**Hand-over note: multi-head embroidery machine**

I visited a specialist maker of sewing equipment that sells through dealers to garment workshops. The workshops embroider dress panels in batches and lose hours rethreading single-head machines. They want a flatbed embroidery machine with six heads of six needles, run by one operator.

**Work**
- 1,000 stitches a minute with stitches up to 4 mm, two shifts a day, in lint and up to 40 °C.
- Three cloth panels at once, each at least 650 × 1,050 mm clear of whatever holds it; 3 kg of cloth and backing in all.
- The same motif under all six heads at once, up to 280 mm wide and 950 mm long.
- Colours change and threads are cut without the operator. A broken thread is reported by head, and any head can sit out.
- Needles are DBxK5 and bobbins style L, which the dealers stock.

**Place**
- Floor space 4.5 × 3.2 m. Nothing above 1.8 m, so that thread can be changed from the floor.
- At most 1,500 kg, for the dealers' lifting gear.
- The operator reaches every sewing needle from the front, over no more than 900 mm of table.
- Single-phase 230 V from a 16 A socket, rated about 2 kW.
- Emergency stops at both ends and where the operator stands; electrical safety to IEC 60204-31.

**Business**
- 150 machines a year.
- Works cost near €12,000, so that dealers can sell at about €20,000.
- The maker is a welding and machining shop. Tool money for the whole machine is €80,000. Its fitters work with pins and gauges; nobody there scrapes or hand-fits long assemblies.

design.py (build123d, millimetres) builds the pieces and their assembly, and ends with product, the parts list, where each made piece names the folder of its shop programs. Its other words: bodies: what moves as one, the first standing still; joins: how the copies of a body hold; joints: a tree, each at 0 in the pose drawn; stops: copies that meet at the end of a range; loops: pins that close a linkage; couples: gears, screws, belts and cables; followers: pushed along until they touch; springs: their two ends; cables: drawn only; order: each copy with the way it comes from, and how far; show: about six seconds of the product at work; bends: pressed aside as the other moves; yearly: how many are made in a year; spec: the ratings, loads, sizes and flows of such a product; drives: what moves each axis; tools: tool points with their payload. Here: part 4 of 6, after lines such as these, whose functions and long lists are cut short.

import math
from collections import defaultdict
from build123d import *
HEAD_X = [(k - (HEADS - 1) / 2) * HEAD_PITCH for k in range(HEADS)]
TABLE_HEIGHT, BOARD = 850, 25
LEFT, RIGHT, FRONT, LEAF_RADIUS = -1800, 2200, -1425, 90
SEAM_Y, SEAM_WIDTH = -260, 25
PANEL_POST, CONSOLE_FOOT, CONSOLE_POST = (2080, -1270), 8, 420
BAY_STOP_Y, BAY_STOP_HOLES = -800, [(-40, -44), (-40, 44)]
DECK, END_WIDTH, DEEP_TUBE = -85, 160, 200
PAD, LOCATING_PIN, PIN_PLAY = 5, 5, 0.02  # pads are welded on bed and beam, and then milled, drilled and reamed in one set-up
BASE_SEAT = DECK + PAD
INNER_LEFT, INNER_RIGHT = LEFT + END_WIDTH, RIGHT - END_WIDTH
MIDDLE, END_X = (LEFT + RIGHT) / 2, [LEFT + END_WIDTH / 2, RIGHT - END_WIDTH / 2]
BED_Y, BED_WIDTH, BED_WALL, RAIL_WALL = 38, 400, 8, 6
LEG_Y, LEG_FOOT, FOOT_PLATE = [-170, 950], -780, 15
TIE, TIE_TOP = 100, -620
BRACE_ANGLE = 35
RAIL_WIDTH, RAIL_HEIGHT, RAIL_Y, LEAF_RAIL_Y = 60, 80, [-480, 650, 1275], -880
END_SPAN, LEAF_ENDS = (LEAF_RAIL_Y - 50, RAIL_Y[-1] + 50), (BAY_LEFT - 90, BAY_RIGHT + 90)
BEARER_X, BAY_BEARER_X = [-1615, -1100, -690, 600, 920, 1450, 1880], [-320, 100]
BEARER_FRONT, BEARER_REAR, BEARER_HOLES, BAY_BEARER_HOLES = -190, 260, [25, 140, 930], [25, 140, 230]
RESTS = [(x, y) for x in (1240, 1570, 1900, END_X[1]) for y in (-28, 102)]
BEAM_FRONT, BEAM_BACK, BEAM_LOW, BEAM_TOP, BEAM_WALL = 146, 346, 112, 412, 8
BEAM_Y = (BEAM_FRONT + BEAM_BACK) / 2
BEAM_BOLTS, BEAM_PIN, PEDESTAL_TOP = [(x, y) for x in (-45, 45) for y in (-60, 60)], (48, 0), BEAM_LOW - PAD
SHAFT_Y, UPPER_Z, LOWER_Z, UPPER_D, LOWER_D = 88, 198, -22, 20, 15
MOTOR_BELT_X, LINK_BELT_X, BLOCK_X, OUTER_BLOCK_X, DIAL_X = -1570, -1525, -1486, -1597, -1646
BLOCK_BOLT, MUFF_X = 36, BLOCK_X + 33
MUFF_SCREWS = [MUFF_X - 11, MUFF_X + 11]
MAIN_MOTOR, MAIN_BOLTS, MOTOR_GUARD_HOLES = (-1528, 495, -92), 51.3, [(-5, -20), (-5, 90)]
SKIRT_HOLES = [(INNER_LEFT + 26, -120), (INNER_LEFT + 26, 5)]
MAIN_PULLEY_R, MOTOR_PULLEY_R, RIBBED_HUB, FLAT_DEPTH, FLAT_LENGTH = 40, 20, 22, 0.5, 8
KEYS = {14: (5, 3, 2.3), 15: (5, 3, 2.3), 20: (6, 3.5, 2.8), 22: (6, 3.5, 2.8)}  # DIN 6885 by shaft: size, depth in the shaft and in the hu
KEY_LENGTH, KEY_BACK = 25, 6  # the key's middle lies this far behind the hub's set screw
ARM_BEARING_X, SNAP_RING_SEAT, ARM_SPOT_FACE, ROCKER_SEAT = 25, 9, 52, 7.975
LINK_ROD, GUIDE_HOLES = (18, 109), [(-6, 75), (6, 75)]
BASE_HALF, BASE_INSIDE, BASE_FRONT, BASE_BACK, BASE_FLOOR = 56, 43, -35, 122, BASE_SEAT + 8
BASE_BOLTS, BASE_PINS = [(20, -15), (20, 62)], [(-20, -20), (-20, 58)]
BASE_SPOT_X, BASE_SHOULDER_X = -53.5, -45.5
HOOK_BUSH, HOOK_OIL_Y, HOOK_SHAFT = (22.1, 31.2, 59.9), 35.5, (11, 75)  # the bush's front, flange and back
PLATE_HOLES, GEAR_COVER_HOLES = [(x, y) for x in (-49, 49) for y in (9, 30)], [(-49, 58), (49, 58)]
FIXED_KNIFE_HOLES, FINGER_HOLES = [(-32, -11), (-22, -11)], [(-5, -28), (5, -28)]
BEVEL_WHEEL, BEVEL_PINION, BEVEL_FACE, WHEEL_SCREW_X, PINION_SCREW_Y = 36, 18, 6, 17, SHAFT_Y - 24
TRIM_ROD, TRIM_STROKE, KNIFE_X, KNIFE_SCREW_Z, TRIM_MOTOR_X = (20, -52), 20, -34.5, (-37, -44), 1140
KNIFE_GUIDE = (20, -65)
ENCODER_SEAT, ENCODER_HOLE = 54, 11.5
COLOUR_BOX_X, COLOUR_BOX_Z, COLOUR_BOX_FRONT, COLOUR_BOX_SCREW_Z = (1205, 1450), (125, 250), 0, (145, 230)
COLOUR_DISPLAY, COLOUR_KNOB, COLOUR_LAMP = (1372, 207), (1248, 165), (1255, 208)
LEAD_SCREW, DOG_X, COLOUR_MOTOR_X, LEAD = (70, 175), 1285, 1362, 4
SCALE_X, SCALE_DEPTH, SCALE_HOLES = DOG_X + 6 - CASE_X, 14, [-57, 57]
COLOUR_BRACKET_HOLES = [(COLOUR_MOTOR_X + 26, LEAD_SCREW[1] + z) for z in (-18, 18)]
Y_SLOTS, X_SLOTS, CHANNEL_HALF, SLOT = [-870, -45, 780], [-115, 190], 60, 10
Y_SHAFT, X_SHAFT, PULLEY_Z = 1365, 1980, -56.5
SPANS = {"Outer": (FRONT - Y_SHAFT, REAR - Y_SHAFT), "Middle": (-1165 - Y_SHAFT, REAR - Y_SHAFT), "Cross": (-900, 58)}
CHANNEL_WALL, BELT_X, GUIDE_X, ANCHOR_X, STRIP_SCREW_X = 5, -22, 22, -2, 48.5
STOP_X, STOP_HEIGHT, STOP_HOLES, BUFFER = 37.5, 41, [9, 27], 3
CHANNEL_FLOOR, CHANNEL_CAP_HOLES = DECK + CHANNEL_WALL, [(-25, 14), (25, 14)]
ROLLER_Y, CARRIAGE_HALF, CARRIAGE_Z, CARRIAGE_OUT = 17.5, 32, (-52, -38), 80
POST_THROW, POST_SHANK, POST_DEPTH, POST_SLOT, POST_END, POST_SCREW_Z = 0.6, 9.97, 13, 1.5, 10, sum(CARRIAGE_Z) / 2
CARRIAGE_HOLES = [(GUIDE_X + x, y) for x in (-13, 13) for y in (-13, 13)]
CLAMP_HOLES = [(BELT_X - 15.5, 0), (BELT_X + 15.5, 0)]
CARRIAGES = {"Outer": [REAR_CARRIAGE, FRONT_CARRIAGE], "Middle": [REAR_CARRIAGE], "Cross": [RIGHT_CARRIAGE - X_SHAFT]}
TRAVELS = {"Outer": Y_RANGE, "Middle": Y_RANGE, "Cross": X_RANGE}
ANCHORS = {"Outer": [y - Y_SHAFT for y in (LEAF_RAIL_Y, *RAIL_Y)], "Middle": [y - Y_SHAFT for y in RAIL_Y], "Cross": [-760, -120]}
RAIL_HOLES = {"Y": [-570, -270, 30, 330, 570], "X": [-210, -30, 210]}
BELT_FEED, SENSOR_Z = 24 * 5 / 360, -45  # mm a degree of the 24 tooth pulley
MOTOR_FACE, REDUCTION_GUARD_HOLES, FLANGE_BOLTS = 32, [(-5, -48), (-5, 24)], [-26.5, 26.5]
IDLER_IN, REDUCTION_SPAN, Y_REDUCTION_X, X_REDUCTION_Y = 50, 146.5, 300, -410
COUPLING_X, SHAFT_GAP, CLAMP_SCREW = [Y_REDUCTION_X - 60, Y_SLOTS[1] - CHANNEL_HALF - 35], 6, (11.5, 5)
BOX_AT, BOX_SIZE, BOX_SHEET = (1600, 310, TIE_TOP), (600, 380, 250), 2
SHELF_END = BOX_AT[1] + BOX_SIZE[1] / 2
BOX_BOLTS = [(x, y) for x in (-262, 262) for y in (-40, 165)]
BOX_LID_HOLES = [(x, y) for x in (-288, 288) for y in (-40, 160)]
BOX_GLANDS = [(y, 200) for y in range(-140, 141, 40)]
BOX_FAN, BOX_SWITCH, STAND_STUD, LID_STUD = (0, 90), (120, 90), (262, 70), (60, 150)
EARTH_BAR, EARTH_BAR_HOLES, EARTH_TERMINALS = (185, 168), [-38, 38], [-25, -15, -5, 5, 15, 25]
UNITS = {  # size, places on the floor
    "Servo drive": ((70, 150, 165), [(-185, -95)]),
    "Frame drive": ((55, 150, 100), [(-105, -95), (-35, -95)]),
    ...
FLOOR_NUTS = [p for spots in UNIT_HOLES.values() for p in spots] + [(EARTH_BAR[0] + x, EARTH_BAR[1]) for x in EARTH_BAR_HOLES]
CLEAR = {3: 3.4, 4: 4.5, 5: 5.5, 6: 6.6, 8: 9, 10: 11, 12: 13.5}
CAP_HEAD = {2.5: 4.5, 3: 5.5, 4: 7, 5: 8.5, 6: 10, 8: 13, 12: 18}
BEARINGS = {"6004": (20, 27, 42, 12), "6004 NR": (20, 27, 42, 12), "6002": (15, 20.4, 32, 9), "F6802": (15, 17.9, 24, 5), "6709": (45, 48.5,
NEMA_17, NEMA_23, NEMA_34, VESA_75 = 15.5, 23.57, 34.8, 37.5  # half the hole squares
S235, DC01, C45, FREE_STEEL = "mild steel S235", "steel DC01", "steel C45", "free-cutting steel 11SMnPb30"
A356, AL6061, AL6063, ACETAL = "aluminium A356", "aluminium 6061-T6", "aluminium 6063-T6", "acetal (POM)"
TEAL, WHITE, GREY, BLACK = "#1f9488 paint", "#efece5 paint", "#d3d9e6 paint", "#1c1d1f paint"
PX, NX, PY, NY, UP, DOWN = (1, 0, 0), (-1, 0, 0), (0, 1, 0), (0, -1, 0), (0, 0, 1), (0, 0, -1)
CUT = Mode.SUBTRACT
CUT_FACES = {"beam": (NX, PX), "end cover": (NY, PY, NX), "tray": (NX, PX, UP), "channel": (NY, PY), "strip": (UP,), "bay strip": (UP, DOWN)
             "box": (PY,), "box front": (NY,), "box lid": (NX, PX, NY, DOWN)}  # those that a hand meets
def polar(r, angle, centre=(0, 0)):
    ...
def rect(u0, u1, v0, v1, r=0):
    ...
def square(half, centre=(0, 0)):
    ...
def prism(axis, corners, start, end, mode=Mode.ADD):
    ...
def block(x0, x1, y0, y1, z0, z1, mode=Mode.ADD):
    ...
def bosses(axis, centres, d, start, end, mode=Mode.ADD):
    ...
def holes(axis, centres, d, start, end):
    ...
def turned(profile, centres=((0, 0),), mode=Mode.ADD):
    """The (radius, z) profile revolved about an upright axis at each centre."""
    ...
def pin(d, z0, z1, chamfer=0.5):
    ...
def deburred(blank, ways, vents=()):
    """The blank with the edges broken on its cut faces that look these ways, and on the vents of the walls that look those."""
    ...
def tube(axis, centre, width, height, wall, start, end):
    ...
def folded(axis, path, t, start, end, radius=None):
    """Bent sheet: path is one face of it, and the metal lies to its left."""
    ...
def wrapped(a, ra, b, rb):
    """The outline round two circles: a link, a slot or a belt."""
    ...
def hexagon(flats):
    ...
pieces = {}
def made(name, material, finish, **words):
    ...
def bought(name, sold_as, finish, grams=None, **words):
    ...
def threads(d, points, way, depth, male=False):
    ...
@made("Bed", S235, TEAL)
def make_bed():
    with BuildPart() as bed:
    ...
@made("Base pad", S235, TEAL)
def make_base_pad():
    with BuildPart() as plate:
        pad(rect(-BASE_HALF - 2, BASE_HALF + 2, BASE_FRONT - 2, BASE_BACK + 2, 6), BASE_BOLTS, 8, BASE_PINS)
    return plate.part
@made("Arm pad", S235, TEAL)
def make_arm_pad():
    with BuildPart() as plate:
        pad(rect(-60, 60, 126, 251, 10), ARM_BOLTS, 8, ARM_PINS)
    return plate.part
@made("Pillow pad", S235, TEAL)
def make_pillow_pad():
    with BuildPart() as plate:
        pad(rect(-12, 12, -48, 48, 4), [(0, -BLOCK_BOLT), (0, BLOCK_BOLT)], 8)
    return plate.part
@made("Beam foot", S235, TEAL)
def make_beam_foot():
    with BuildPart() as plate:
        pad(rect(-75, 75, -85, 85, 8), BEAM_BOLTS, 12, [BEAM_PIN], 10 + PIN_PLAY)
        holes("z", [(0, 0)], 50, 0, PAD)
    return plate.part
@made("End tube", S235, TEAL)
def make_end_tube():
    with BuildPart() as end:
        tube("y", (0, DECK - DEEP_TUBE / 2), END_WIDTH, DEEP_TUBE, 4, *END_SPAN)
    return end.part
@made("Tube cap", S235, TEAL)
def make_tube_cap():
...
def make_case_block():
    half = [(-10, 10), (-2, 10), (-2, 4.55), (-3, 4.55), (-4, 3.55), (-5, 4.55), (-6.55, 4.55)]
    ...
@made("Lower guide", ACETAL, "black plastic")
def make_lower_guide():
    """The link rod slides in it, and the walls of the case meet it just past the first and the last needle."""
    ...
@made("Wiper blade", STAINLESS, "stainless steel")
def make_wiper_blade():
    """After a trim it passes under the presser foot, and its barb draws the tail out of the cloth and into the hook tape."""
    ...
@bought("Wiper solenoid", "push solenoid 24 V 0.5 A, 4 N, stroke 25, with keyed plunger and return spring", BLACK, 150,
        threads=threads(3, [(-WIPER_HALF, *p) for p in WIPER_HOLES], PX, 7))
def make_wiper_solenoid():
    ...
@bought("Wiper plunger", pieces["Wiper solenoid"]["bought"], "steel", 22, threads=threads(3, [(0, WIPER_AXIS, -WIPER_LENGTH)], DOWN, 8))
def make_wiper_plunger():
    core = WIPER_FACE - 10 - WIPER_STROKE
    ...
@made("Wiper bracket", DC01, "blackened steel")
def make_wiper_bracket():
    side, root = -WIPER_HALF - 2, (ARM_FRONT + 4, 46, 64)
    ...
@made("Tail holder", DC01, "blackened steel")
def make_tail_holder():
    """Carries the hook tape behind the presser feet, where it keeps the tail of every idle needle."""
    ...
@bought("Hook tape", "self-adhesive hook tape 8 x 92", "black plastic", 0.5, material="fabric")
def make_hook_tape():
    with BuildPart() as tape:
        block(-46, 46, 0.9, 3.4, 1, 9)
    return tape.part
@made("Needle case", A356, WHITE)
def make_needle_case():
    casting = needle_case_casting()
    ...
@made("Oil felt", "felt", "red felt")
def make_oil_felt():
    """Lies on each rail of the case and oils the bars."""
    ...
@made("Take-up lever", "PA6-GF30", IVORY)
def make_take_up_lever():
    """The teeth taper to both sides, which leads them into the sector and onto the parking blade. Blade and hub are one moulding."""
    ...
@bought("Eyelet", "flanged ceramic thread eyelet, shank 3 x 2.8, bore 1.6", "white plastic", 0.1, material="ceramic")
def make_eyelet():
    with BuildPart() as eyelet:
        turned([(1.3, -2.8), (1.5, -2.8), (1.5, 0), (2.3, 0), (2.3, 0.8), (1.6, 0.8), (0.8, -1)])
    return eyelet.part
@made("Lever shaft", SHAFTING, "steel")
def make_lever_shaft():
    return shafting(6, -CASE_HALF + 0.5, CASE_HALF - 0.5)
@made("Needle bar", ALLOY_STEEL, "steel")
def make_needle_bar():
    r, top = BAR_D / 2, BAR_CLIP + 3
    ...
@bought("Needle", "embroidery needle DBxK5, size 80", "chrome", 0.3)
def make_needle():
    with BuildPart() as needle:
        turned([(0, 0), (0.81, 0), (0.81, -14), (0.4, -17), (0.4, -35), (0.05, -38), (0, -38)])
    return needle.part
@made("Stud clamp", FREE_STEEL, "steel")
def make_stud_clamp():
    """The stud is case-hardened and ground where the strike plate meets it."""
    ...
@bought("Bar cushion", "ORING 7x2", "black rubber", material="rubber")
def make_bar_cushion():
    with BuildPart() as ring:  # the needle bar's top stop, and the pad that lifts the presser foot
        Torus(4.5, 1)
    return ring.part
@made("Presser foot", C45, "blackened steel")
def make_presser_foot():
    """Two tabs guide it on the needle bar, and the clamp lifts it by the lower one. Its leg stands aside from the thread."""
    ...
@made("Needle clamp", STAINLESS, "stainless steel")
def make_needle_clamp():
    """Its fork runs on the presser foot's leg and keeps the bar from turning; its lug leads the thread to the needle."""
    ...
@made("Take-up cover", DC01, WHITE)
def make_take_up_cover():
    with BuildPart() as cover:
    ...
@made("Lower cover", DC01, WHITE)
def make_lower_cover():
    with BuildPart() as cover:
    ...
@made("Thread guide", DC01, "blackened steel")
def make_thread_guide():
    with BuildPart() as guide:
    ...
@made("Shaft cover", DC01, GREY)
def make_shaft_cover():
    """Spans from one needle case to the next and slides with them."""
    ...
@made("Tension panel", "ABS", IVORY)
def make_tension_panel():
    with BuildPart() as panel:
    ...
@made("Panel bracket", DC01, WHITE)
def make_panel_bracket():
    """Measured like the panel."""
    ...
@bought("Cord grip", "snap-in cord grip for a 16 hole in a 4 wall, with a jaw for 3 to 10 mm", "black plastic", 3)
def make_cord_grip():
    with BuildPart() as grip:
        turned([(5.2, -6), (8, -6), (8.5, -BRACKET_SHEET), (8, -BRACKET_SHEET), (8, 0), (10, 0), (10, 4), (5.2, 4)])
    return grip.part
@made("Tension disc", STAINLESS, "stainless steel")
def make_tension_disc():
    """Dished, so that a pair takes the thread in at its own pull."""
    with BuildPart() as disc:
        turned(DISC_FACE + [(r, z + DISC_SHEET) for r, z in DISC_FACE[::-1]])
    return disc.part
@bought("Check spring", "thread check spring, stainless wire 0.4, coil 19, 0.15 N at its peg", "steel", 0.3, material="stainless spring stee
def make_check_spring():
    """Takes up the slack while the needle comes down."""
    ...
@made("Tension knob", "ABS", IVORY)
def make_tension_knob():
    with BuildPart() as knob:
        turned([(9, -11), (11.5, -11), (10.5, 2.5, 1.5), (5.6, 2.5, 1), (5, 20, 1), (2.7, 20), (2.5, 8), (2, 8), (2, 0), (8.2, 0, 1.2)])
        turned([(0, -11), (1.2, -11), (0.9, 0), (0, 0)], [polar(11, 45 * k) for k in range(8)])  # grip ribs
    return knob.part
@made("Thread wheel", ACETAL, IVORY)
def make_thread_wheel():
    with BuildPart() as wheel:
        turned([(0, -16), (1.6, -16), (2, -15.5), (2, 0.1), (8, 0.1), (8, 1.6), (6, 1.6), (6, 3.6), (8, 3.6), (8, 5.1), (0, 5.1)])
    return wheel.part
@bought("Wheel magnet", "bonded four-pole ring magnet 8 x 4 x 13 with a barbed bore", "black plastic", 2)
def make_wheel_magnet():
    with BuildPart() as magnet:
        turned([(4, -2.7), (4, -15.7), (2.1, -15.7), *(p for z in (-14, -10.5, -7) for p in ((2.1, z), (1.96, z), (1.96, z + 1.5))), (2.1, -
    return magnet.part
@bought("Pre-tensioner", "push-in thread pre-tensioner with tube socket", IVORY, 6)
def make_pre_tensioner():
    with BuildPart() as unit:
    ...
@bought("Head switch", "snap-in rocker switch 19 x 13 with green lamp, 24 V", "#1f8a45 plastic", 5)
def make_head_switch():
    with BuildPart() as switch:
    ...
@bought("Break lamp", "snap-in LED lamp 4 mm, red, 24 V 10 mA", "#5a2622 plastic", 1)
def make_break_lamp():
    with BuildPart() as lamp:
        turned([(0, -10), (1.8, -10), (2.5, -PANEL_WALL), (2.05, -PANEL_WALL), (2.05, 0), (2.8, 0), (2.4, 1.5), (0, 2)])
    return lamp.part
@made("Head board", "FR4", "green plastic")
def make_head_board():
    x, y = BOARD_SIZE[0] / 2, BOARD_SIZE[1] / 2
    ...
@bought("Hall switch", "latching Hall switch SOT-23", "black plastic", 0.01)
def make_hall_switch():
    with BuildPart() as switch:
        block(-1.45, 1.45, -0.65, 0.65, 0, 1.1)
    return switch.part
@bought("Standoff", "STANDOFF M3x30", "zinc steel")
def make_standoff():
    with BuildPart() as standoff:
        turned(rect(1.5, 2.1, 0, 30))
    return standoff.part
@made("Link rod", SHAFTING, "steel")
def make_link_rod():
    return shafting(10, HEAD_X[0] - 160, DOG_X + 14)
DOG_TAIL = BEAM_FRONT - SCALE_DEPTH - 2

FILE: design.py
@made("Colour dog", AL6061, "aluminium")
def make_colour_dog():
    """Cranked, to pass behind the selector switch."""
    (y, z), (screw_y, screw_z) = LINK_ROD, LEAD_SCREW
    with BuildPart() as dog:
        prism("x", [(y - 10, z - 10, 3), (screw_y + 14, z - 10, 20), (screw_y + 14, screw_z - 7, 6), (DOG_TAIL, screw_z - 7, 2), (DOG_TAIL, screw_z + 7, 2),
                    (screw_y - 14, screw_z + 18, 8), (screw_y - 14, z + 12, 6), (y - 10, z + 12, 3)], 0, 12)
        holes("x", [LINK_ROD], 10.05, 0, 12)
        holes("x", [LEAD_SCREW], 10.4, 0, 12)
        holes("x", [(screw_y, screw_z + dz) for dz in (-8, 8)], 3, 0, 12)
        holes("y", [(6, z)], 4, y - 10, y)
        holes("y", [(6, screw_z)], 6.1, DOG_TAIL - 3, DOG_TAIL)
    return dog.part


@bought("Position magnet", "MAGNET 6x3", "chrome")
def make_position_magnet():
    with BuildPart() as magnet:
        pin(6, 0, 3, 0.2)
    return magnet.part


@bought("Position sensor", "absolute magnetic linear position sensor, 90 mm, 5 V 20 mA", "black plastic", 45)
def make_position_sensor():
    """Tells which needle stands before the driver, also after a loss of power.."""
    with BuildPart() as sensor:
        block(-50, 50, -9, 9, 0, SCALE_DEPTH)
        block(-63, 63, -9, 9, 0, 2)
        holes("z", [(x, 0) for x in SCALE_HOLES], CLEAR[4], 0, 2)
    return sensor.part


@made("Colour bracket", S235, "zinc steel")
def make_colour_bracket():
    x, (y, z) = COLOUR_MOTOR_X, LEAD_SCREW
    with BuildPart() as bracket:  # takes a NEMA 23 flange
        folded("z", [(x + 40, BEAM_FRONT), (x - 6, BEAM_FRONT), (x - 6, y - 31)], 6, z - 31, z + 31)
        holes("x", [LEAD_SCREW], 38.5, x - 6, x)
        holes("x", square(NEMA_23, LEAD_SCREW), 4, x - 6, x)
        holes("y", COLOUR_BRACKET_HOLES, CLEAR[6], BEAM_FRONT - 6, BEAM_FRONT)
    return bracket.part


@bought("Colour motor", "stepper motor NEMA 23, 1.2 N m, 24 V 2.8 A, with encoder, lead screw Tr8x4 and nut", BLACK, 650)
def make_colour_motor():
    with BuildPart() as motor:
        motor_case(57, 76, 5, 38.1, 30, 8)
        holes("z", square(NEMA_23), CLEAR[4], -5, 0)
    return motor.part


@bought("Colour screw", pieces["Colour motor"]["bought"], "steel", 240)
def make_colour_screw():
    return motor_rotor(76, 30, 8, 135)


@bought("Colour nut", pieces["Colour motor"]["bought"], "brass", 14)
def make_colour_nut():
    with BuildPart() as nut:
        turned([(4.03, -3.5), (11, -3.5), (11, 0), (5.1, 0), (5.1, 11.5), (4.03, 11.5)])
        holes("z", [(-8, 0), (8, 0)], CLEAR[3], -3.5, 0)
    return nut.part

@made("Colour box", DC01, "#dfe2e8 paint")
def make_colour_box():
    (x, z), wall = COLOUR_DISPLAY, (COLOUR_BOX_FRONT, COLOUR_BOX_FRONT + 1.5)
    with BuildPart() as box:
        hood(COLOUR_BOX_X, COLOUR_BOX_FRONT, COLOUR_BOX_Z, COLOUR_BOX_SCREW_Z)
        prism("y", rect(x - 30.1, x + 30.1, z - 16.1, z + 16.1), *wall, CUT)
        holes("y", [COLOUR_KNOB, COLOUR_LAMP], 22.3, *wall)
    return box.part


@bought("Needle display", "snap-in LED needle number display, 5 V 0.3 W", "#7c2240 plastic", 30)
def make_needle_display():
    with BuildPart() as display:
        prism("z", rect(-34, 34, -19, 19, 3), 0, 3)
        block(-30, 30, -16, 16, -16, 0)
        prism("y", [(-30.6, -1.5), (30.6, -1.5), (30, -7), (-30, -7)], -5, 5)
    return display.part


def panel_unit(head, wall=1.5, depth=22):
    """A unit for a 22.3 hole (IEC 60947-5-1)."""
    with BuildPart() as unit:
        turned([(0, -depth), (11, -depth), (11, -wall - 4), (11.6, -wall), (11, -wall), (11, 0), *head])
    return unit.part


@bought("Needle selector", "rotary selector switch 22 mm, 24 V", "black plastic", 35)
def make_needle_selector():
    return panel_unit([(15, 0), (15, 4), (11, 5), (10, 18, 2), (0, 18)])


@bought("Contact block", "clip-on contact block for a 22 mm operator, 24 V 3 A", "grey plastic", 25)
def make_contact_block():
    with BuildPart() as contacts:
        block(-15, 15, -20, 20, -47, -10)
        holes("z", [(0, 0)], 21.96, -22, -10)
    return contacts.part


@bought("Position lamp", "LED pilot lamp 22 mm, 24 V 0.4 W", "#a8605c plastic", 15)
def make_position_lamp():
    return panel_unit([(13, 0), (13, 3), (9, 7, 3), (0, 7)])


@bought("Stop button", "emergency stop button 22 mm, two break contacts, 24 V 3 A", "#c8201c plastic", 55)
def make_stop_button():
    return panel_unit([(15, 0), (15, 10), (9, 10), (9, 18), (20, 18), (20, 28, 5), (0, 30)])


# ---------------------------------------------------------------- electrics

BOX_VENTS = (NX, PX)


def control_box_blank():
    x, y, top = BOX_SIZE[0] / 2, BOX_SIZE[1] / 2, BOX_SIZE[2]
    with BuildPart() as box:
        folded("y", [(20 - x, top), (-x, top), (-x, 0), (x, 0), (x, top), (x - 20, top)], BOX_SHEET, -y, y)
        holes("z", BOX_BOLTS, CLEAR[6], 0, BOX_SHEET)
        holes("z", [STAND_STUD], CLEAR[4], 0, BOX_SHEET)
        holes("z", FLOOR_NUTS, 5.4, 0, BOX_SHEET)
        holes("z", BOX_LID_HOLES, 5.4, top - BOX_SHEET, top)
        holes("x", BOX_GLANDS, 22.3, -x, x)
        holes("x", [BOX_SWITCH], 22.3, 0, x)
        holes("x", square(35.75, BOX_FAN), CLEAR[4], -x, 0)
        for k in range(-3, 4):
            prism("x", wrapped((BOX_FAN[0] + 9 * k, BOX_FAN[1] - 25), 2.5, (BOX_FAN[0] + 9 * k, BOX_FAN[1] + 25), 2.5), -x, x, CUT)
    return box.part


@made("Control box", DC01, WHITE)
def make_control_box():
    return deburred(control_box_blank(), CUT_FACES["box"], BOX_VENTS)


def box_front_blank():
    x, y = BOX_SIZE[0] / 2, BOX_SIZE[1] / 2
    with BuildPart() as wall:
        prism("y", rect(-x, x, 0, BOX_SIZE[2], 4), -y - BOX_SHEET, -y)
    return wall.part


@made("Control box front", DC01, WHITE)
def make_control_box_front():
    return deburred(box_front_blank(), CUT_FACES["box front"])


LID_BACK = BOX_SIZE[1] / 2 + 3


def box_lid_blank():
    """Top and back in one; it is drawn off to the rear, past the glands."""
    x, top = BOX_SIZE[0] / 2, BOX_SIZE[2] + 1.5
    with BuildPart() as lid:
        folded("x", [(LID_BACK, 1), (LID_BACK, top), (-LID_BACK, top)], 1.5, -x, x)
        holes("z", BOX_LID_HOLES, CLEAR[4], top - 1.5, top)
        holes("y", [LID_STUD], CLEAR[4], LID_BACK - 1.5, LID_BACK)
    return lid.part


@made("Control box lid", DC01, WHITE)
def make_control_box_lid():
    return deburred(box_lid_blank(), CUT_FACES["box lid"])


bought("Servo drive", "AC servo drive 230 V 1.5 kW, 25 A peak, with braking resistor", "black plastic", 1700)
bought("Frame drive", "closed-loop stepper drive 48 V 8 A", "black plastic", 580)
bought("Small drive", "stepper drive 24 V 4 A", "black plastic", 250)
bought("Power supply", "enclosed power supply 230 V to 48 V 12 A, 24 V 10 A and 5 V 3 A, fused", "aluminium", 2100)
bought("Controller", "embroidery controller 24 V 15 W with RS-485, pulse outputs, fused 24 V outlets and safety relay", "zinc steel", 950)
bought("Contactor", "four-pole contactor 230 V 25 A, DC-1 20 A to 60 V, coil 24 V with diode", "grey plastic", 350)
bought("Mains filter", "mains filter 230 V 16 A", "zinc steel", 300)


def make_unit(name):
    x, y, height = UNITS[name][0]
    with BuildPart() as unit:
        prism("z", rect(-x / 2, x / 2, -y / 2, y / 2, 2), 0, height)
        block(-12, 12, -y / 2 - 12, y / 2 + 12, 0, 2)
        holes("z", [(0, -y / 2 - 6), (0, y / 2 + 6)], CLEAR[4], 0, 2)
    return unit.part


@bought("Fan", "fan 80 x 25, 24 V 2 W", "black plastic", 80, threads=threads(4, [(x, y, 0) for x, y in square(35.75)], UP, 10))
def make_fan():
    with BuildPart() as fan:
        prism("z", rect(-40, 40, -40, 40, 4), 0, 25)
        turned(rect(16, 38, 0, 25), mode=CUT)
        block(-39, 39, -2, 2, 22, 25)
        holes("z", square(35.75), 4, 0, 10)
    return fan.part


@bought("Main switch", "two-pole main switch with circuit breaker 230 V 16 A", "#c8201c plastic", 120)
def make_main_switch():
    return panel_unit([(24, 0), (24, 5), (14, 6), (13, 24, 3), (0, 24)], BOX_SHEET, 45)


@bought("Mains plug", "mains plug IEC 60309, 230 V 16 A, with earth", "#2a56b0 plastic", 140)
def make_mains_plug():
    with BuildPart() as plug:
        turned([(0, 0), (11, 0), (13, 25), (26, 45), (26, 85), (22, 85), (22, 120), (19.5, 120), (19.5, 88), (0, 88)])
        bosses("z", [polar(12.5, 120 * k) for k in range(3)], 5, 88, 117)
    return plug.part


@bought("Earth lug", "earth ring lug M4 with toothed lock washer", "brass", 2)
def make_earth_lug():
    with BuildPart() as lug:
        prism("z", wrapped((0, 0), 4.5, (-14, 0), 3), 0, 1)
        bosses("z", [(-14, 0)], 6, 0, 9)
        holes("z", [(0, 0)], 4.3, 0, 1)
    return lug.part


@bought("Earth bar", "brass earth bar with six terminals and toothed lock washers", "brass", 45)
def make_earth_bar():
    with BuildPart() as bar:
        block(-44, 44, -4.5, 4.5, 0, 2)
        block(-31, 31, -4.5, 4.5, 0, 7)
        bosses("z", [(x, 0) for x in EARTH_TERMINALS], 6, 7, 9)
        holes("z", [(x, 0) for x in EARTH_BAR_HOLES], 4.3, 0, 2)
    return bar.part


@bought("Bay stop button", "emergency stop button in a wall box with gland, two break contacts, 24 V 3 A", "#c8201c plastic", 190)
def make_bay_stop_button():
    with BuildPart() as button:
        prism("x", rect(-34, 34, -68, 0, 4), -70, -16)
        block(-52, -28, -52, 52, -4, 0)
        bosses("x", [(0, -36)], 22, -16, 0)
        bosses("x", [(0, -36)], 40, 0, 12)
        holes("z", BAY_STOP_HOLES, CLEAR[5], -4, 0)
    return button.part


@bought("Grommet", "rubber grommet for a 24 hole in an 8 wall, bore 19", "black rubber", 4, material="rubber")
def make_grommet():
    with BuildPart() as grommet:
        turned([(9.5, 2), (14, 2, 1), (14, 0), (12, 0), (12, -BEAM_WALL), (12.7, -BEAM_WALL), (11.5, -BEAM_WALL - 2), (9.5, -BEAM_WALL - 2)])
    return grommet.part


@bought("Cable gland", "cable gland 22 mm with strain relief", "black plastic", 9)
def make_cable_gland():
    with BuildPart() as gland:
        turned([(5.2, -8), (11, -8), (11.6, -BOX_SHEET), (11, -BOX_SHEET), (11, 0), (14, 0), (14, 5), (10, 16), (5.2, 16)])
    return gland.part


@made("Console foot", S235, WHITE)
def make_console_foot():
    with BuildPart() as foot:
        prism("z", rect(-60, 60, -60, 60, 12), 0, CONSOLE_FOOT)
        holes("z", square(45), CLEAR[5], 0, CONSOLE_FOOT)
        holes("z", [(0, 0)], 24, 0, CONSOLE_FOOT)
    return foot.part


@made("Console post", S235, WHITE)
def make_console_post():
    with BuildPart() as post:
        tube("z", (0, 0), *PLUGS["Post plug"], CONSOLE_FOOT, CONSOLE_POST)
    return post.part


@made("Console plate", S235, WHITE)
def make_console_plate():
    with BuildPart() as plate:  # VESA 75
        prism("z", rect(-55, 55, -55, 175, 10), 0, 2)
        holes("z", square(VESA_75), CLEAR[4], 0, 2)
        holes("z", [(0, 145), (0, 70)], 22.3, 0, 2)
    return plate.part


@bought("Console", "operator panel, 10 inch touch screen with USB, 24 V 10 W", "#3b3f45 plastic", 1600, threads=threads(4, [(x, y, 0) for x, y in square(VESA_75)], UP, 8))
def make_console():
    with BuildPart() as console:
        prism("z", rect(-150, 150, -105, 105, 14), 0, 42)
        prism("z", rect(-135, 85, -70, 85, 3), 41, 42, CUT)
        bosses("z", [(118, y) for y in (-60, -20, 20, 60)], 22, 42, 45)
        holes("z", square(VESA_75), 4, 0, 8)
    return console.part


@bought("Console stop button", "emergency stop button 22 mm for a 2 mm wall, two break contacts, 24 V 3 A", "#c8201c plastic", 55)
def make_console_stop_button():
    return panel_unit([(15, 0), (15, 10), (9, 10), (9, 18), (20, 18), (20, 28, 5), (0, 30)], 2)


# ---------------------------------------------------------------- standard parts
SCREWS = {"Cap screw": "ISO4762 M", "Button screw": "ISO7380 M", "Pan screw": "ISO7045 M", "Flat screw": "ISO10642 M", "Set screw": "ISO4026 M", "Tapping screw": "TAPPING "}


def make_screw(kind, d, length):
    r = d / 2
    head = {"Cap screw": [(r, 0), (CAP_HEAD.get(d, d) / 2, 0), (CAP_HEAD.get(d, d) / 2, d), (0, d)],
            "Button screw": [(r, 0), (0.95 * d, 0), (0.85 * d, 0.25 * d), (0.4 * d, 0.55 * d), (0, 0.55 * d)],
            "Pan screw": [(r, 0), (d, 0), (d, 0.45 * d), (0.66 * d, 0.775 * d), (0, 0.775 * d)],
            "Flat screw": [(r, -0.62 * d), (1.12 * d, 0), (0, 0)],
            "Set screw": [(r, 0), (0, 0)],
            "Tapping screw": [(r, 0), (0.95 * d, 0), (0.95 * d, 0.48 * d), (0.63 * d, 0.83 * d), (0, 0.83 * d)]}[kind]
    tip = [(0.5, -length), (r, 0.8 * d - length)] if kind == "Tapping screw" else [(r, -length)]
    with BuildPart() as screw:
        turned([(0, -length), *tip, *head])
        prism("z", hexagon(d * (0.8 if kind == "Cap screw" else 0.5)), head[-1][1] - 0.4 * d, head[-1][1], CUT)
    return screw.part


bought("Nut M10", "ISO4032 M10", "zinc steel")
bought("Nut M20", "ISO4032 M20", "zinc steel")


def make_nut(d, flats, height):
    with BuildPart() as nut:
        prism("z", hexagon(flats), 0, height)
        holes("z", [(0, 0)], d, 0, height)
    return nut.part


LOCK_NUTS = {3: (5.5, 2.4, 4), 4: (7, 3.2, 5), 6: (10, 5.2, 7), 8: (13, 6.8, 9.2)}  # flats, hexagon's height, height
for size in LOCK_NUTS:
    bought(f"Lock nut M{size}", f"ISO10511 M{size}", "zinc steel")


def make_lock_nut(d):
    flats, low, height = LOCK_NUTS[d]
    with BuildPart() as nut:
        prism("z", hexagon(flats), 0, low)
        bosses("z", [(0, 0)], 0.9 * flats, low, height)
        holes("z", [(0, 0)], d, 0, height)
    return nut.part


@bought("Clinch nut", "CLINCH M4", "zinc steel")
def make_clinch_nut():
    with BuildPart() as nut:
        turned([(2, -0.9), (2.7, -0.9), (2.7, 0), (3.95, 0), (3.95, 2), (2, 2)])
    return nut.part


DOWELS = {"Rocker shaft": (8, 70), "Knife guide": (4, 40), "Locating pin": (LOCATING_PIN, 20), "Beam pin": (10, 28)}
for dowel, (size, length) in DOWELS.items():
    bought(dowel, f"ISO2338 {size}x{length}", "steel")
bought("Rocker shaft", "hardened and ground dowel pin ISO 8734 8 x 70", "steel", 27)


def make_dowel(name):
    d, length = DOWELS[name]
    with BuildPart() as dowel:
        pin(d, 0, length)
    return dowel.part


@bought("Post stud", "ROD M8x25", "zinc steel")
def make_post_stud():
    with BuildPart() as stud:
        pin(8, -25, 0)
    return stud.part


@bought("E-clip", "DIN6799 5", "blackened steel")
def make_e_clip():
    with BuildPart() as clip:
        turned(rect(2.5, 5.5, 0, 0.7))
        block(0, 6, -2.05, 2.05, 0, 0.7, CUT)
    return clip.part


SOLD_AS = {"6004 NR": ("ball bearing 6004-2Z NR with snap ring, 20 x 42 x 12", 35), "F6802": ("flanged ball bearing F6802-2Z, 15 x 24 x 5", 4),
           "6709": ("ball bearing 6709-2Z C3, 45 x 55 x 6", 14)}  # C3, as both of its rings sit tight
COLLARS = {"6004 NR": (46.3, SNAP_RING_SEAT), "F6802": (26, 3.9)}  # diameter, and height of the face that stops on the housing
for number in BEARINGS:
    sold_as, grams = SOLD_AS.get(number, (f"BEARING {number}", None))
    bought(f"Inner ring {number}", sold_as, "steel", grams)
    bought(f"Outer ring {number}", sold_as, "steel", grams)


def make_ring(number, outer):
    shaft, race, outside, width = BEARINGS[number]
    with BuildPart() as ring:
        turned(rect(race / 2 + 0.05, outside / 2, 0, width) if outer else rect(shaft / 2, race / 2, 0, width))
        if outer and number in COLLARS:
            d, z = COLLARS[number]
            turned(rect(outside / 2 - 0.5, d / 2, z, z + 1.1))
    return ring.part


# ---------------------------------------------------------------- order of assembly
places, bodies = defaultdict(list), {"stand": []}
order, joins, joints, stops, loops, couples, followers, springs, bends, drives, cables = ([] for _ in range(11))
HERE = Location()


def facing(point, way, x_dir=None):
    """The place at point whose Z axis runs along way."""
    return Plane(point, x_dir or (UP if way[2] == 0 else PX), way).location


def sideways(x, centre, angle=0):
    """The place of a flat piece that is drawn in x and y, and stands in the machine's y and z."""
    return facing((x, *centre), PX, PY) * Rot(0, 0, angle)


def join(how, copies, others):
    """Joins each copy to its partner, or all of them to one."""
    copies, others = ([c] if isinstance(c, str) else c for c in (copies, others))
    joins.extend([copy, others[k % len(others)], how] for k, copy in enumerate(copies))


def couple(follows, drive, between, **how):
    couples.append({"follows": follows, "drive": drive, "between": between, **how})


def lay(d, finish, route):
    """A cable along a route of (body, point), with its corners rounded."""
    points, through = [Vector(*p) for _, p in route], []
    runs = [b - a for a, b in zip(points, points[1:])]
    for k, ((body, _), here) in enumerate(zip(route, points)):
        before, after = runs[max(k - 1, 0)], runs[min(k, len(runs) - 1)]
        reach = min(4.5 * d, 0.48 * before.length, 0.48 * after.length)
        sides = [(before, -reach), (after, reach)] if 0 < k < len(runs) else [(after, 0)]
        through += [[body, [round(v, 2) for v in here + run.normalized() * by], [round(v, 4) for v in run.normalized()]] for run, by in sides]
    cables.append({"d": d, "finish": finish, "through": through})


class Station:
    """A place on the machine that pieces are measured from, and the steps that put them there."""

    def __init__(self, at, steps=order, body="stand"):
        self.at, self.steps, self.body = at, steps, body

    def moved(self, by=HERE, body=None):
        return Station(self.at * by, self.steps, body or self.body)

    def point(self, *p):
        return [round(v, 4) for v in (self.at * Pos(*p)).position]

    def way(self, v):
        return [round(a - b, 6) for a, b in zip((self.at * Pos(*v)).position, self.at.position)]

    def route(self, *points, body=None):
        return [(body or self.body, self.point(*p)) for p in points]

    def step(self, names, way, travel):
        if isinstance(way, str):
            self.steps.append({"put": names, "in_place": way})
        elif isinstance(way, list):
            self.steps.append({"put": names, "path": [self.way(move) for move in way]})
        else:
            self.steps.append({"put": names, "from": self.way(way), "travel": travel})

    def copy(self, piece, place=HERE, body=None):
        places[piece].append(self.at * place)
        name = f"{piece}-{len(places[piece])}"
        bodies.setdefault(body or self.body, []).append(name)
        return name

    def put(self, piece, place, way, travel=60, body=None):
        """Puts one copy or a list of them; way is where they come from, a path, or how they are laid in place."""
        names = [self.copy(piece, p, body) for p in (place if isinstance(place, list) else [place])]
        self.step(names, way, travel)
        return names if isinstance(place, list) else names[0]

    def unit(self, fixed, moving, place, body, way, travel=60):
        names = [self.copy(fixed, place), self.copy(moving, place, body)]
        self.step(names, way, travel)
        return names

    def aside(self, name, way, travel=60):
        """A group that is built on the bench and then put in."""
        self.steps.append({"group": name, "steps": (steps := [])})
        self.step([f"@{name}"], way, travel)
        return Station(self.at, steps, self.body)

    def screws(self, kind, d, length, points, way, body=None):
        """Set screws and the screws of moving pieces go in with thread locker."""
        name = f"{kind} {'' if kind == 'Tapping screw' else 'M'}{d}x{length}"
        bought(name, f"{SCREWS[kind]}{d}x{length}", "blackened steel" if kind in ("Cap screw", "Set screw") else "zinc steel")
        return [self.put(name, facing(p, way), way, length + 2, body) for p in points]

    def bearing(self, number, point, way, housing, body, travel=14):
        outer, inner = self.unit(f"Outer ring {number}", f"Inner ring {number}", facing(point, way), body, way, travel)
        join("press", outer, housing)
        return inner

    def nuts(self, d, points, way):
        self.put(f"Lock nut M{d}", [facing(p, way) for p in points], way, 2 * d)

    def keyed(self, name, d, hub, shaft, way):
        """A pulley on this station's X axis, hub toward +x, with its key and set screw toward +z."""
        size, depth, _ = KEYS[d]
        join("press", self.put(f"Key {size}", Pos(hub - KEY_BACK, 0, d / 2 - depth), UP, 8), shaft)
        wheel = self.put(name, facing((0, 0, 0), PX), way, 90)
        self.screws("Set screw", 4, 4, [(hub, 0, d / 2 - depth + size + 4)], UP)
        return wheel

    def clamp(self, hub, shaft, xs):
        """Draws a slit hub on this station's X axis shut."""
        self.screws("Cap screw", 5, 16, [(x, *CLAMP_SCREW) for x in xs], UP)
        join("clamp", shaft, hub)

    def joint(self, name, kind, on, point, axis, span=None, **words):
        joints.append({"name": name, "type": kind, "on": on, "moves": name, "at": self.point(*point), "axis": self.way(axis), **({"range": span} if span else {}), **words})

    def loop(self, between, point, axis, slot=None):
        loops.append({"between": between, "at": self.point(*point), "axis": self.way(axis), **({"type": "slot", "along": self.way(slot)} if slot else {})})

    def spring(self, copy, body_a, a, body_b, b):
        springs.append({"copy": copy, "from": [body_a, self.point(*a)], "to": [body_b, self.point(*b)]})


machine = Station(Pos(0, 0, TABLE_HEIGHT) * Rot(0, 0, 90))
heads = [machine.moved(Pos(x, 0, 0)) for x in HEAD_X]
box = machine.moved(Pos(*BOX_AT))
TURNED = Rot(0, 0, 180)


def weld_stand():
    put, low = machine.put, LEG_FOOT - FOOT_PLATE
    bed = put("Bed", HERE, UP)
    ends = [put("End tube", Pos(x, 0, 0), way) for x, way in zip(END_X, (NX, PX))]
    spots = [(x, y) for x in END_X for y in LEG_Y] + [(MIDDLE, BED_Y)]
    legs = put("Leg", [Pos(*p) for p in spots], DOWN)
    join("weld", ends, bed)
    for y, way in zip(END_SPAN, (NY, PY)):
        join("weld", put("Tube cap", [Pos(x, y + 1.5 * way[1]) for x in END_X], way), ends)
    join("weld", legs, [ends[0], ends[0], ends[1], ends[1], bed])
    ties = put("End tie", [Pos(x, 0, 0) for x in END_X], DOWN, 200)
    join("weld", legs[:4], [ties[0], ties[0], ties[1], ties[1]])
    halves = [Pos(MIDDLE, BED_Y) * turn for turn in (TURNED, HERE)]
    long_ties = put("Long tie", halves, DOWN, 200)
    join("weld", long_ties * 2, ties + [legs[4]] * 2)
    braces = put("Brace", [half * Pos(x, 0, TIE_TOP) * turn * Rot(0, -BRACE_ANGLE, 0) for x, turn in ((200, HERE), (1400, TURNED)) for half in halves], NY, 260)
    join("weld", braces, long_ties)
    join("weld", braces, bed)
    join("weld", put("Foot plate", [Pos(*p, low) for p in spots], DOWN), legs)
    stringers = put("Stringer", [Pos(0, y, 0) for y in RAIL_Y], UP, 100)
    for end, side in zip(ends, ("Left", "Right")):
        join("weld", stringers + [put(f"{side} leaf stringer", Pos(0, LEAF_RAIL_Y, 0), UP, 100)], end)
    shelf = put("Shelf arm", [Pos(BOX_AT[0] + x, 0, 0) for x, _ in BOX_BOLTS[::2]], PY)
    join("weld", shelf, long_ties[1])
    join("weld", put("Main motor plate", Pos(*MAIN_MOTOR), NY), stringers[1])
    join("weld", put("Frame motor plate", [at * Pos(MOTOR_FACE, 0, PULLEY_Z - REDUCTION_SPAN) for at in REDUCTIONS.values()], DOWN, 200), [stringers[2], ends[1]])
    pedestals = put("Pedestal", [Pos(x, BEAM_Y) for x in END_X], UP)
    join("weld", pedestals, ends)
    join("weld", put("Pedestal plate", [Pos(x, BEAM_Y, PEDESTAL_TOP - FOOT_PLATE) for x in END_X], UP), pedestals)
    join("weld", put("Base pad", [Pos(x, 0, DECK) for x in HEAD_X], UP) + put("Pillow pad", [Pos(x, SHAFT_Y, DECK) for x in (BLOCK_X, OUTER_BLOCK_X)], UP), bed)
    join("weld", put("Table rest", [Pos(*p) for p in RESTS], UP), [bed if x < INNER_RIGHT else ends[1] for x, _ in RESTS])
    front = put("Bearer", [Pos(x, BEARER_FRONT) * TURNED for x in BEARER_X], UP)
    bay = put("Bay bearer", [Pos(x, BEARER_FRONT) * TURNED for x in BAY_BEARER_X], UP)
    rear = put("Bearer", [Pos(x, BEARER_REAR) for x in BEARER_X + BAY_BEARER_X], UP)
    join("weld", front + bay, stringers[0])
    join("weld", front, ["Left leaf stringer-1" if x < 0 else "Right leaf stringer-1" for x in BEARER_X])
    join("weld", bay, bed)
    join("weld", rear, stringers[1])
    join("weld", rear, stringers[2])
    for x, way, side in ((LEAF_ENDS[0], PX, "Left"), (LEAF_ENDS[1], NX, "Right")):
        join("press", put("Stringer plug", facing((x, LEAF_RAIL_Y, DECK - RAIL_HEIGHT / 2), way, PY), way, 20), f"{side} leaf stringer-1")
    for (x, _), arm in zip(BOX_BOLTS[::2], shelf):
        join("press", put("Stringer plug", facing((BOX_AT[0] + x, SHELF_END, TIE_TOP - RAIL_HEIGHT / 2), PY, PX), PY, 20), arm)
    put("Nut M20", [Pos(*p, low - 18) for p in spots], DOWN, 20)
    put("Levelling foot", [Pos(*p, -TABLE_HEIGHT) for p in spots], DOWN, 90)


REDUCTIONS = {"y": Pos(Y_REDUCTION_X, Y_SHAFT), "x": Pos(X_SHAFT, X_REDUCTION_Y) * Rot(0, 0, 90)}


def channel_seat(side):
    return side[0] * (CHANNEL_HALF - COLLARS["F6802"][1]), 0, PULLEY_Z


def fit_channel(at, kind, shaft, carriages, sides):
    """One belt module, with bearings in these sides. Gives the channel, the inner rings and the pulley, which wait for the cross shaft."""
    axis, idler_y = shaft[0].upper(), SPANS[kind][0] + IDLER_IN
    wheel = f"idler {len(places['Idler']) + 1}"
    bench = at.aside(f"channel with {wheel}", UP, 100)
    trough = bench.put(f"{kind} channel", HERE, UP)
    _, idler = bench.unit("Idler stud", "Idler", facing((BELT_X, idler_y, PULLEY_Z), PX), wheel, [(32, 0, 0), (0, 0, 90)])
    bench.put("Nut M10", facing((-CHANNEL_HALF, idler_y, PULLEY_Z), NX), NX, 14)
    at.joint(wheel, "hinge", "stand", (BELT_X, idler_y, PULLEY_Z), PX)
    at.screws("Cap screw", 6, 12, [(ANCHOR_X, y, CHANNEL_FLOOR) for y in ANCHORS[kind]], UP)
    rings = [bench.bearing("F6802", channel_seat(side), side, trough, shaft) for side in sides]
    ends = [Pos(STOP_X, y, CHANNEL_FLOOR) * (HERE if side > 0 else TURNED) for y, side in buffer_places(kind)]
    blocks = at.put("End stop", ends, [(0, 0, 20), (-6, 0, 0), (0, 0, 70)])
    at.screws("Cap screw", 4, 45, [tuple((end * Pos(0, y, STOP_HEIGHT)).position) for end in ends for y in STOP_HOLES], UP)
    plates, buffers = [], [at.moved(end).put("Buffer", facing((0, BUFFER, STOP_HEIGHT - 6), PY), NY, 10) for end in ends]
    join("glue", buffers, blocks)
    for k, (body, y, middle) in enumerate(zip(carriages, CARRIAGES[kind], guide_middles(kind))):
        at.step([at.copy(f"{axis} rail", Pos(GUIDE_X, middle, CHANNEL_FLOOR)), at.copy(f"{axis} block", Pos(GUIDE_X, y, CHANNEL_FLOOR), body)], UP, 90)
        at.screws("Cap screw", 4, 14, [(GUIDE_X, middle + dy, CHANNEL_FLOOR + 9.7) for dy in RAIL_HOLES[axis]], UP)
        carriage = at.moved(Pos(0, y, 0), body)
        plate = carriage.put("Carriage plate", HERE, UP)
        carriage.screws("Cap screw", 4, 18, [(*p, CARRIAGE_Z[1]) for p in CARRIAGE_HOLES], UP)
        plates.append(plate)
        carriage.joint(body, "slide", "stand", (GUIDE_X, 0, CHANNEL_FLOOR + 9), PY, TRAVELS[kind])
        stops.extend({"joint": body, "at": end, "between": [plate, buffer]} for end, buffer in zip(TRAVELS[kind], buffers[2 * k:]))
    pulley = at.put("Belt pulley", sideways(BELT_X, (0, PULLEY_Z)), UP, 90, shaft)
    loop = at.put(f"{kind} belt", Pos(BELT_X, 0, 0), "threaded")
    couple(wheel, shaft, [idler, pulley], belt=loop)
    for body, y, plate in zip(carriages, CARRIAGES[kind], plates):
        carriage, cord = at.moved(Pos(0, y, 0), body), (BELT_X, 0, CARRIAGE_Z[1] + 0.6)
        carriage.put("Belt clamp", Pos(0, 0, CARRIAGE_Z[1]), UP)
        carriage.screws("Cap screw", 4, 14, [(*p, CARRIAGE_Z[1] + 6) for p in CLAMP_HOLES], UP)
        posts = carriage.put("Roller post", [Pos(0, dy, 0) for dy in (-ROLLER_Y, ROLLER_Y)], UP)
        for way in (NY, PY):
            carriage.screws("Set screw", 6, 8, [(POST_THROW, way[1] * (ROLLER_Y + POST_SHANK / 2 + 8), POST_SCREW_Z)], way)
        join("press", carriage.put("Frame roller", [Pos(0, dy, 2) for dy in (-ROLLER_Y, ROLLER_Y)], UP, 10), posts)
        lay(0.6, "steel", at.route(cord, body=shaft) + carriage.route(cord))
        if body.startswith("frame"):
            couples.append({"follows": shaft, "drive": body, "cable": True, "ratio": -1 / BELT_FEED})
        else:
            couples.append({"follows": body, "drive": shaft, "cable": True, "ratio": -BELT_FEED})
    if carriages[0].startswith("frame"):
        bench.put("Limit sensor", [facing((CHANNEL_HALF, y, SENSOR_Z), PX) for y in sensor_places(kind)], PX, 20)
    for y, turn, way in zip(SPANS[kind], (HERE, TURNED), (NY, PY)):
        bench.put("Channel cap", Pos(0, y, 0) * turn, way, 30)
    bench.screws("Button screw", 4, 6, [(*p, CHANNEL_FLOOR + 1.5) for p in cap_screws(kind)], UP)
    return trough, rings, pulley


MODULES = {
    "y": [(machine.moved(Pos(Y_SLOTS[1], Y_SHAFT)), "Middle", ["frame y"]),
          (machine.moved(Pos(Y_SLOTS[0], Y_SHAFT)), "Outer", ["left rear carriage", "left front carriage"]),
          (machine.moved(Pos(Y_SLOTS[2], Y_SHAFT)), "Outer", ["right rear carriage", "right front carriage"])],
    "x": [(machine.moved(Pos(X_SHAFT, y) * Rot(0, 0, -90)), "Cross", [body]) for y, body in zip(X_SLOTS, ("frame x", "rear x carriage"))],
}


Y_LENGTHS = [("Y middle shaft", NX, 380), ("Y extension shaft", NX, 800), ("Y shaft", PX, 620)]  # by module: the shaft, the side that it comes from, and how far


def fit_y_length(k, trough, rings):
    """The near bearing is pressed onto the shaft on the bench; the shaft then goes into the far one, which an anvil backs from outside."""
    (name, side, travel), module = Y_LENGTHS[k], MODULES["y"][k][0]
    bench = machine.aside(f"{name} with bearing", side, travel)
    shaft = bench.put(name, Pos(0, Y_SHAFT, PULLEY_Z), UP, body="y shaft")
    rings.append(Station(module.at, bench.steps).bearing("F6802", channel_seat(side), side, trough, "y shaft", 45))
    return shaft


def fit_frame_drive(axis):
    """12 N m through 3:1 on a pulley of 19.1 radius gives 1880 N at rest, and about half of that at speed."""
    body, rotor_body, at = f"{axis} shaft", f"{axis} rotor", machine.moved(REDUCTIONS[axis])
    seated = [[NX if side == PX else PX] for _, side, _ in Y_LENGTHS] if axis == "y" else [[NX, PX]] * len(X_SLOTS)
    waiting = [fit_channel(station, kind, body, carriages, sides) for (station, kind, carriages), sides in zip(MODULES[axis], seated)]
    at.unit("Flange bearing", "Flange bearing ring", sideways(MOTOR_FACE, (0, PULLEY_Z)), body, UP)
    at.screws("Cap screw", 6, 16, [(MOTOR_FACE + 7, y, PULLEY_Z) for y in FLANGE_BOLTS], PX)
    if axis == "y":
        shaft = fit_y_length(2, *waiting[2][:2])
    else:  # from the hubs' side, where an anvil finds room behind each bearing
        shaft = machine.put("X shaft", Pos(X_SHAFT, 0, PULLEY_Z) * Rot(0, 0, 90), NY, 720, body)
    at.screws("Set screw", 4, 4, [(MOTOR_FACE + 16.5, 0, PULLEY_Z + 11.5)], UP, body)
    large = at.moved(Pos(0, 0, PULLEY_Z), body).keyed("Large pulley", 15, HUBS["Large pulley"], shaft, [(-80 if axis == "y" else -29, 0, 0), (0, 0, 100)])
    z = PULLEY_Z - REDUCTION_SPAN
    motor = at.unit("Frame motor", "Frame rotor", facing((MOTOR_FACE, 0, z), NX, DOWN), rotor_body, [(42, 0, 0), (0, 0, -150)])
    at.screws("Cap screw", 6, 30, [(MOTOR_FACE + 10, *p) for p in square(NEMA_34, (0, z))], PX)
    at.nuts(6, [(MOTOR_FACE - 10, *p) for p in square(NEMA_34, (0, z))], NX)
    small = at.moved(Pos(0, 0, z) * Rot(180, 0, 0), rotor_body).keyed("Small pulley", 14, HUBS["Small pulley"], motor[1], [(-31, 0, 0), (0, 0, 100)])
    couple(rotor_body, body, [small, large], belt=at.put("Reduction belt", HERE, "wound"))
    shafts = [shaft] * len(waiting)
    if axis == "y":
        line = machine.moved(Pos(0, Y_SHAFT, PULLEY_Z), body)
        for k, middle in enumerate(COUPLING_X):
            coupling = line.put("Shaft coupling", sideways(middle, (0, 0)), NX, 30)
            shafts[k] = fit_y_length(k, *waiting[k][:2])
            line.clamp(coupling, [shafts[k], shafts[k - 1]], [middle + x for x in COUPLING_SCREWS])
    for (station, _, _), (_, rings, pulley), through in zip(MODULES[axis], waiting, shafts):
        join("press", rings, through)  # a push fit on h6 bar
        station.moved(Pos(BELT_X, 0, PULLEY_Z), body).clamp(pulley, through, [HUBS["Belt pulley"]])
    guard = at.moved(Pos(MOTOR_FACE, 0, z))
    guard.put("Reduction guard", HERE, DOWN, 240)
    guard.screws("Button screw", 4, 8, [(*p, -51.5) for p in REDUCTION_GUARD_HOLES], DOWN)
    MODULES[axis][0][0].joint(body, "hinge", "stand", (0, 0, PULLEY_Z), PX)
    at.joint(rotor_body, "hinge", "stand", (MOTOR_FACE, 0, z), PX)
    drives.append({"joint": f"frame {axis}", "by": motor, "rated": 900, "peak": 1200, "speed": 500})


def fit_hook_base(n, at):
    """Gives the bearing's inner ring, which waits for the lower shaft."""
    join("press", at.put("Locating pin", [Pos(*p, DECK - BED_WALL) for p in BASE_PINS], UP, 20), f"Base pad-{n}")
    hook_body, bench = f"hook {n}", at.aside(f"hook base {n}", UP, 100)
    base = bench.put("Hook base", HERE, UP)
    ring = bench.bearing("6002", (BASE_SHOULDER_X, SHAFT_Y, LOWER_Z), NX, base, "main shaft")
    join("press", bench.put("Hook bush", facing((0, 0, LOWER_Z), PY), NY, 100), base)
    join("press", bench.put("Hook wick", Pos(0, HOOK_OIL_Y, LOWER_Z + 7), UP, 20), base)
    at.screws("Cap screw", 8, 25, [(*p, BASE_FLOOR) for p in BASE_BOLTS], UP)
    bench.put("Hook shaft", Pos(0, 0, LOWER_Z) * Rot(0, 0, 90), NY, 120, hook_body)
    pinion = bench.put("Bevel pinion", facing((0, SHAFT_Y, LOWER_Z), PY), [(0, 18, 0), (0, 0, 40)], body=hook_body)
    bench.screws("Set screw", 4, 4, [(0, PINION_SCREW_Y, LOWER_Z + 8 - FLAT_DEPTH)], UP, hook_body)
    bench.unit("Bobbin basket", "Hook", facing((0, 0, LOWER_Z), PY), hook_body, NY)
    for way in (UP, PX):
        bench.screws("Set screw", 4, 4, [(8 * way[0], 17, LOWER_Z + 8 * way[2])], way, hook_body)
    wheel = at.put("Bevel wheel", BEVEL_PLACE, [(6, 0, 0), (0, 4, 0), (0, 0, 50)], body="main shaft")
    holder = at.put("Knife holder", HERE, UP, 70, "trimmer")
    join("press", at.put("Knife guide", facing((KNIFE_X + 5, *KNIFE_GUIDE), NX), NX, 30, "trimmer"), holder)
    at.joint(hook_body, "hinge", "stand", (0, 40, LOWER_Z), NY)
    couple(hook_body, "main shaft", [pinion, wheel], ratio=BEVEL_WHEEL / BEVEL_PINION)
    return ring


BEVEL_PLACE = facing((0, SHAFT_Y, LOWER_Z), NX)


def fit_lower_pillow(x, way):
    """Gives the bench that it is built on, and the bearing's inner ring."""
    bench = machine.aside(f"lower pillow {len(places['Lower pillow']) + 1}", way)
    pillow = bench.put("Lower pillow", sideways(x, (SHAFT_Y, LOWER_Z)), UP)
    machine.screws("Cap screw", 8, 25, [(x, SHAFT_Y + y, BASE_SEAT + 12) for y in (-BLOCK_BOLT, BLOCK_BOLT)], UP)
    return bench, bench.bearing("6002", (x + 1, SHAFT_Y, LOWER_Z), PX, pillow, "main shaft")


def fit_lower_shaft():
    rings = [fit_hook_base(n, at) for n, at in enumerate(heads, 1)]
    line = machine.moved(Pos(0, SHAFT_Y, LOWER_Z), "main shaft")
    shaft = line.put("Lower shaft", HERE, NX, 2700)
    line.put("Sleeve coupling", HERE, NX, 25)
    bench, ring = fit_lower_pillow(BLOCK_X, [(-25, 0, 0), (0, 0, 100)])
    drive = Station(line.at, bench.steps, line.body).put("Drive shaft", HERE, NX, 50)
    join("press", ring, drive)  # a push fit on h6 bar with retaining compound
    line.screws("Set screw", 5, 6, [(x, 0, LOWER_D / 2 - FLAT_DEPTH + 6) for x in MUFF_SCREWS], UP)
    line.moved(Pos(LINK_BELT_X, 0, 0)).keyed("Lower pulley", LOWER_D, HUBS["Lower pulley"], drive, [(-100, 0, 0), (0, 0, 100)])
    line.moved(Pos(MOTOR_BELT_X, 0, 0)).keyed("Main pulley", LOWER_D, RIBBED_HUB, drive, [(-56, 0, 0), (0, 0, 100)])
    seat = HEAD_X[-1] + ENCODER_SEAT
    _, hub = machine.unit("Encoder", "Encoder hub", facing((seat, SHAFT_Y, LOWER_Z), PX), "main shaft", PX, 30)
    machine.screws("Cap screw", 3, 25, [(seat + 19, SHAFT_Y + y, LOWER_Z) for y in (-ENCODER_HOLE, ENCODER_HOLE)], PX)
    join("press", rings, shaft)  # a push fit on h6 bar
    join("glue", hub, shaft)
    line.joint("main shaft", "hinge", "stand", (0, 0, 0), NX)
    machine.put("Belt skirt", HERE, UP)
    machine.screws("Cap screw", 6, 12, [(*p, DECK + 2) for p in SKIRT_HOLES], UP)


def fit_main_motor():
    x, y, z = MAIN_MOTOR
    motor = machine.unit("Main motor", "Main rotor", facing(MAIN_MOTOR, NX, DOWN), "main rotor", PX)
    machine.screws("Cap screw", 8, 35, [(x + 12, *p) for p in square(MAIN_BOLTS, (y, z))], PX)
    machine.nuts(8, [(x - 10, *p) for p in square(MAIN_BOLTS, (y, z))], NX)
    machine.moved(Pos(MOTOR_BELT_X, y, z) * Rot(180, 0, 0), "main rotor").keyed("Motor pulley", 22, RIBBED_HUB, motor[1], [(-45, 0, 0), (0, 0, 100)])
    machine.joint("main rotor", "hinge", "stand", MAIN_MOTOR, NX)
    drives.append({"joint": "main shaft", "by": motor, "rated": 13.5, "peak": 40, "speed": 6000})  # 7.2 N m at 2000 rpm through 1.94:1

def fit_main_belt():
    """Both endless belts pass over the shaft's end before the outer pillow goes on."""
    couple("main rotor", "main shaft", ["Motor pulley-1", "Main pulley-1"], belt=machine.put("Main belt", Pos(MOTOR_BELT_X, 0, 0), "wound"))
    _, ring = fit_lower_pillow(OUTER_BLOCK_X, [(-10, 0, 0), (0, 0, 100)])
    join("press", ring, "Drive shaft-1")  # a push fit
    guard = machine.moved(Pos(*MAIN_MOTOR))
    guard.put("Motor guard", HERE, DOWN, 150)
    guard.screws("Button screw", 4, 8, [(*p, -73.5) for p in MOTOR_GUARD_HOLES], DOWN)


def fit_trimmer():
    y, z = TRIM_ROD
    machine.put("Trimmer rod", Pos(0, y, z), PX, 2250, "trimmer")
    machine.put("Trimmer bracket", Pos(TRIM_MOTOR_X, y, 0), UP)
    machine.screws("Cap screw", 6, 12, [(TRIM_MOTOR_X - 24, y + dy, DECK + 3) for dy in (-14, 14)], UP)
    motor = machine.unit("Trimmer motor", "Trimmer plunger", facing((TRIM_MOTOR_X, y, z), NX), "trimmer", PX)
    machine.screws("Cap screw", 3, 8, [(TRIM_MOTOR_X - 3, *p) for p in square(NEMA_17, TRIM_ROD)], NX)
    machine.joint("trimmer", "slide", "stand", (0, y, z), PX, [0, TRIM_STROKE])
    stops.extend({"joint": "trimmer", "at": end, "between": motor[::-1]} for end in (0, TRIM_STROKE))
    drives.append({"joint": "trimmer", "by": motor, "rated": 80, "peak": 100, "speed": 150})
    for n, at in enumerate(heads, 1):
        at.moved(BEVEL_PLACE).screws("Set screw", 4, 4, [(LOWER_D / 2 - FLAT_DEPTH + 4, 0, -WHEEL_SCREW_X)], PX, "main shaft")
        at.screws("Set screw", 4, 4, [(KNIFE_X, y - 8, z)], NY, "trimmer")
        bends.append([at.put("Moving knife", KNIFE, UP, body="trimmer"), f"Fixed knife-{n}"])
        at.screws("Button screw", 3, 8, [(x, 12 - KNIFE_SHEET, height) for x, height in KNIFE_SCREWS], NY, "trimmer")

def lay_table():
    for at, kind, _ in MODULES["y"] + MODULES["x"]:
        for turn, side in ((HERE, 1), (TURNED, -1)):
            at.put(f"{kind} strip", [Pos(0, y, 0) * turn for y in strip_middles(kind)], [(0, 0, 1), (8 * side, 0, 0), (0, 0, 30)])
        at.screws("Flat screw", 3, 8, [(x, y, 0) for x in (-STRIP_SCREW_X, STRIP_SCREW_X) for y in strip_screws(kind)], UP)
    for n, at in enumerate(heads, 1):
        bench = at.aside(f"needle plate {n}", UP, 20)
        bench.put("Needle plate", HERE, UP)
        bench.put("Fixed knife", HERE, DOWN, 10)
        bench.put("Basket retainer", HERE, DOWN, 10)
        bench.screws("Flat screw", 3, 8, [(*p, 0) for p in FIXED_KNIFE_HOLES + FINGER_HOLES], UP)
        bench.nuts(3, [(*p, -4) for p in FIXED_KNIFE_HOLES + FINGER_HOLES], DOWN)
        at.screws("Flat screw", 3, 8, [(*p, 0) for p in PLATE_HOLES], UP)
        at.put("Gear cover", HERE, UP, 20)
        at.screws("Flat screw", 3, 8, [(*p, 0) for p in GEAR_COVER_HOLES], UP)
    for name, piece in list(pieces.items()):
        if piece.get("material") == "plywood" or name.endswith("seam bar"):
            machine.put(name, HERE, UP, 150)
    machine.screws("Tapping screw", 4.8, 22, [(*p, -BOARD - 4) for p in TABLE_SCREWS], DOWN)
    machine.screws("Tapping screw", 4.8, 22, [(x, SEAM_Y, -BOARD - 4) for x in BEARER_X if not COLUMNS[0][1] < x < COLUMNS[3][0]], DOWN)
    for x, way, side in ((LEFT, NX, "Left"), (RIGHT, PX, "Right")):
        join("press", machine.put("Seam plug", facing((x, SEAM_Y, -BOARD / 2), way), way, 20), f"{side} seam bar-1")
    machine.put("Bay stop button", BAY_STOPS, DOWN)
    machine.screws("Tapping screw", 4.8, 22, [(*p, -BOARD - 4) for p in BAY_STOP_SCREWS], DOWN)
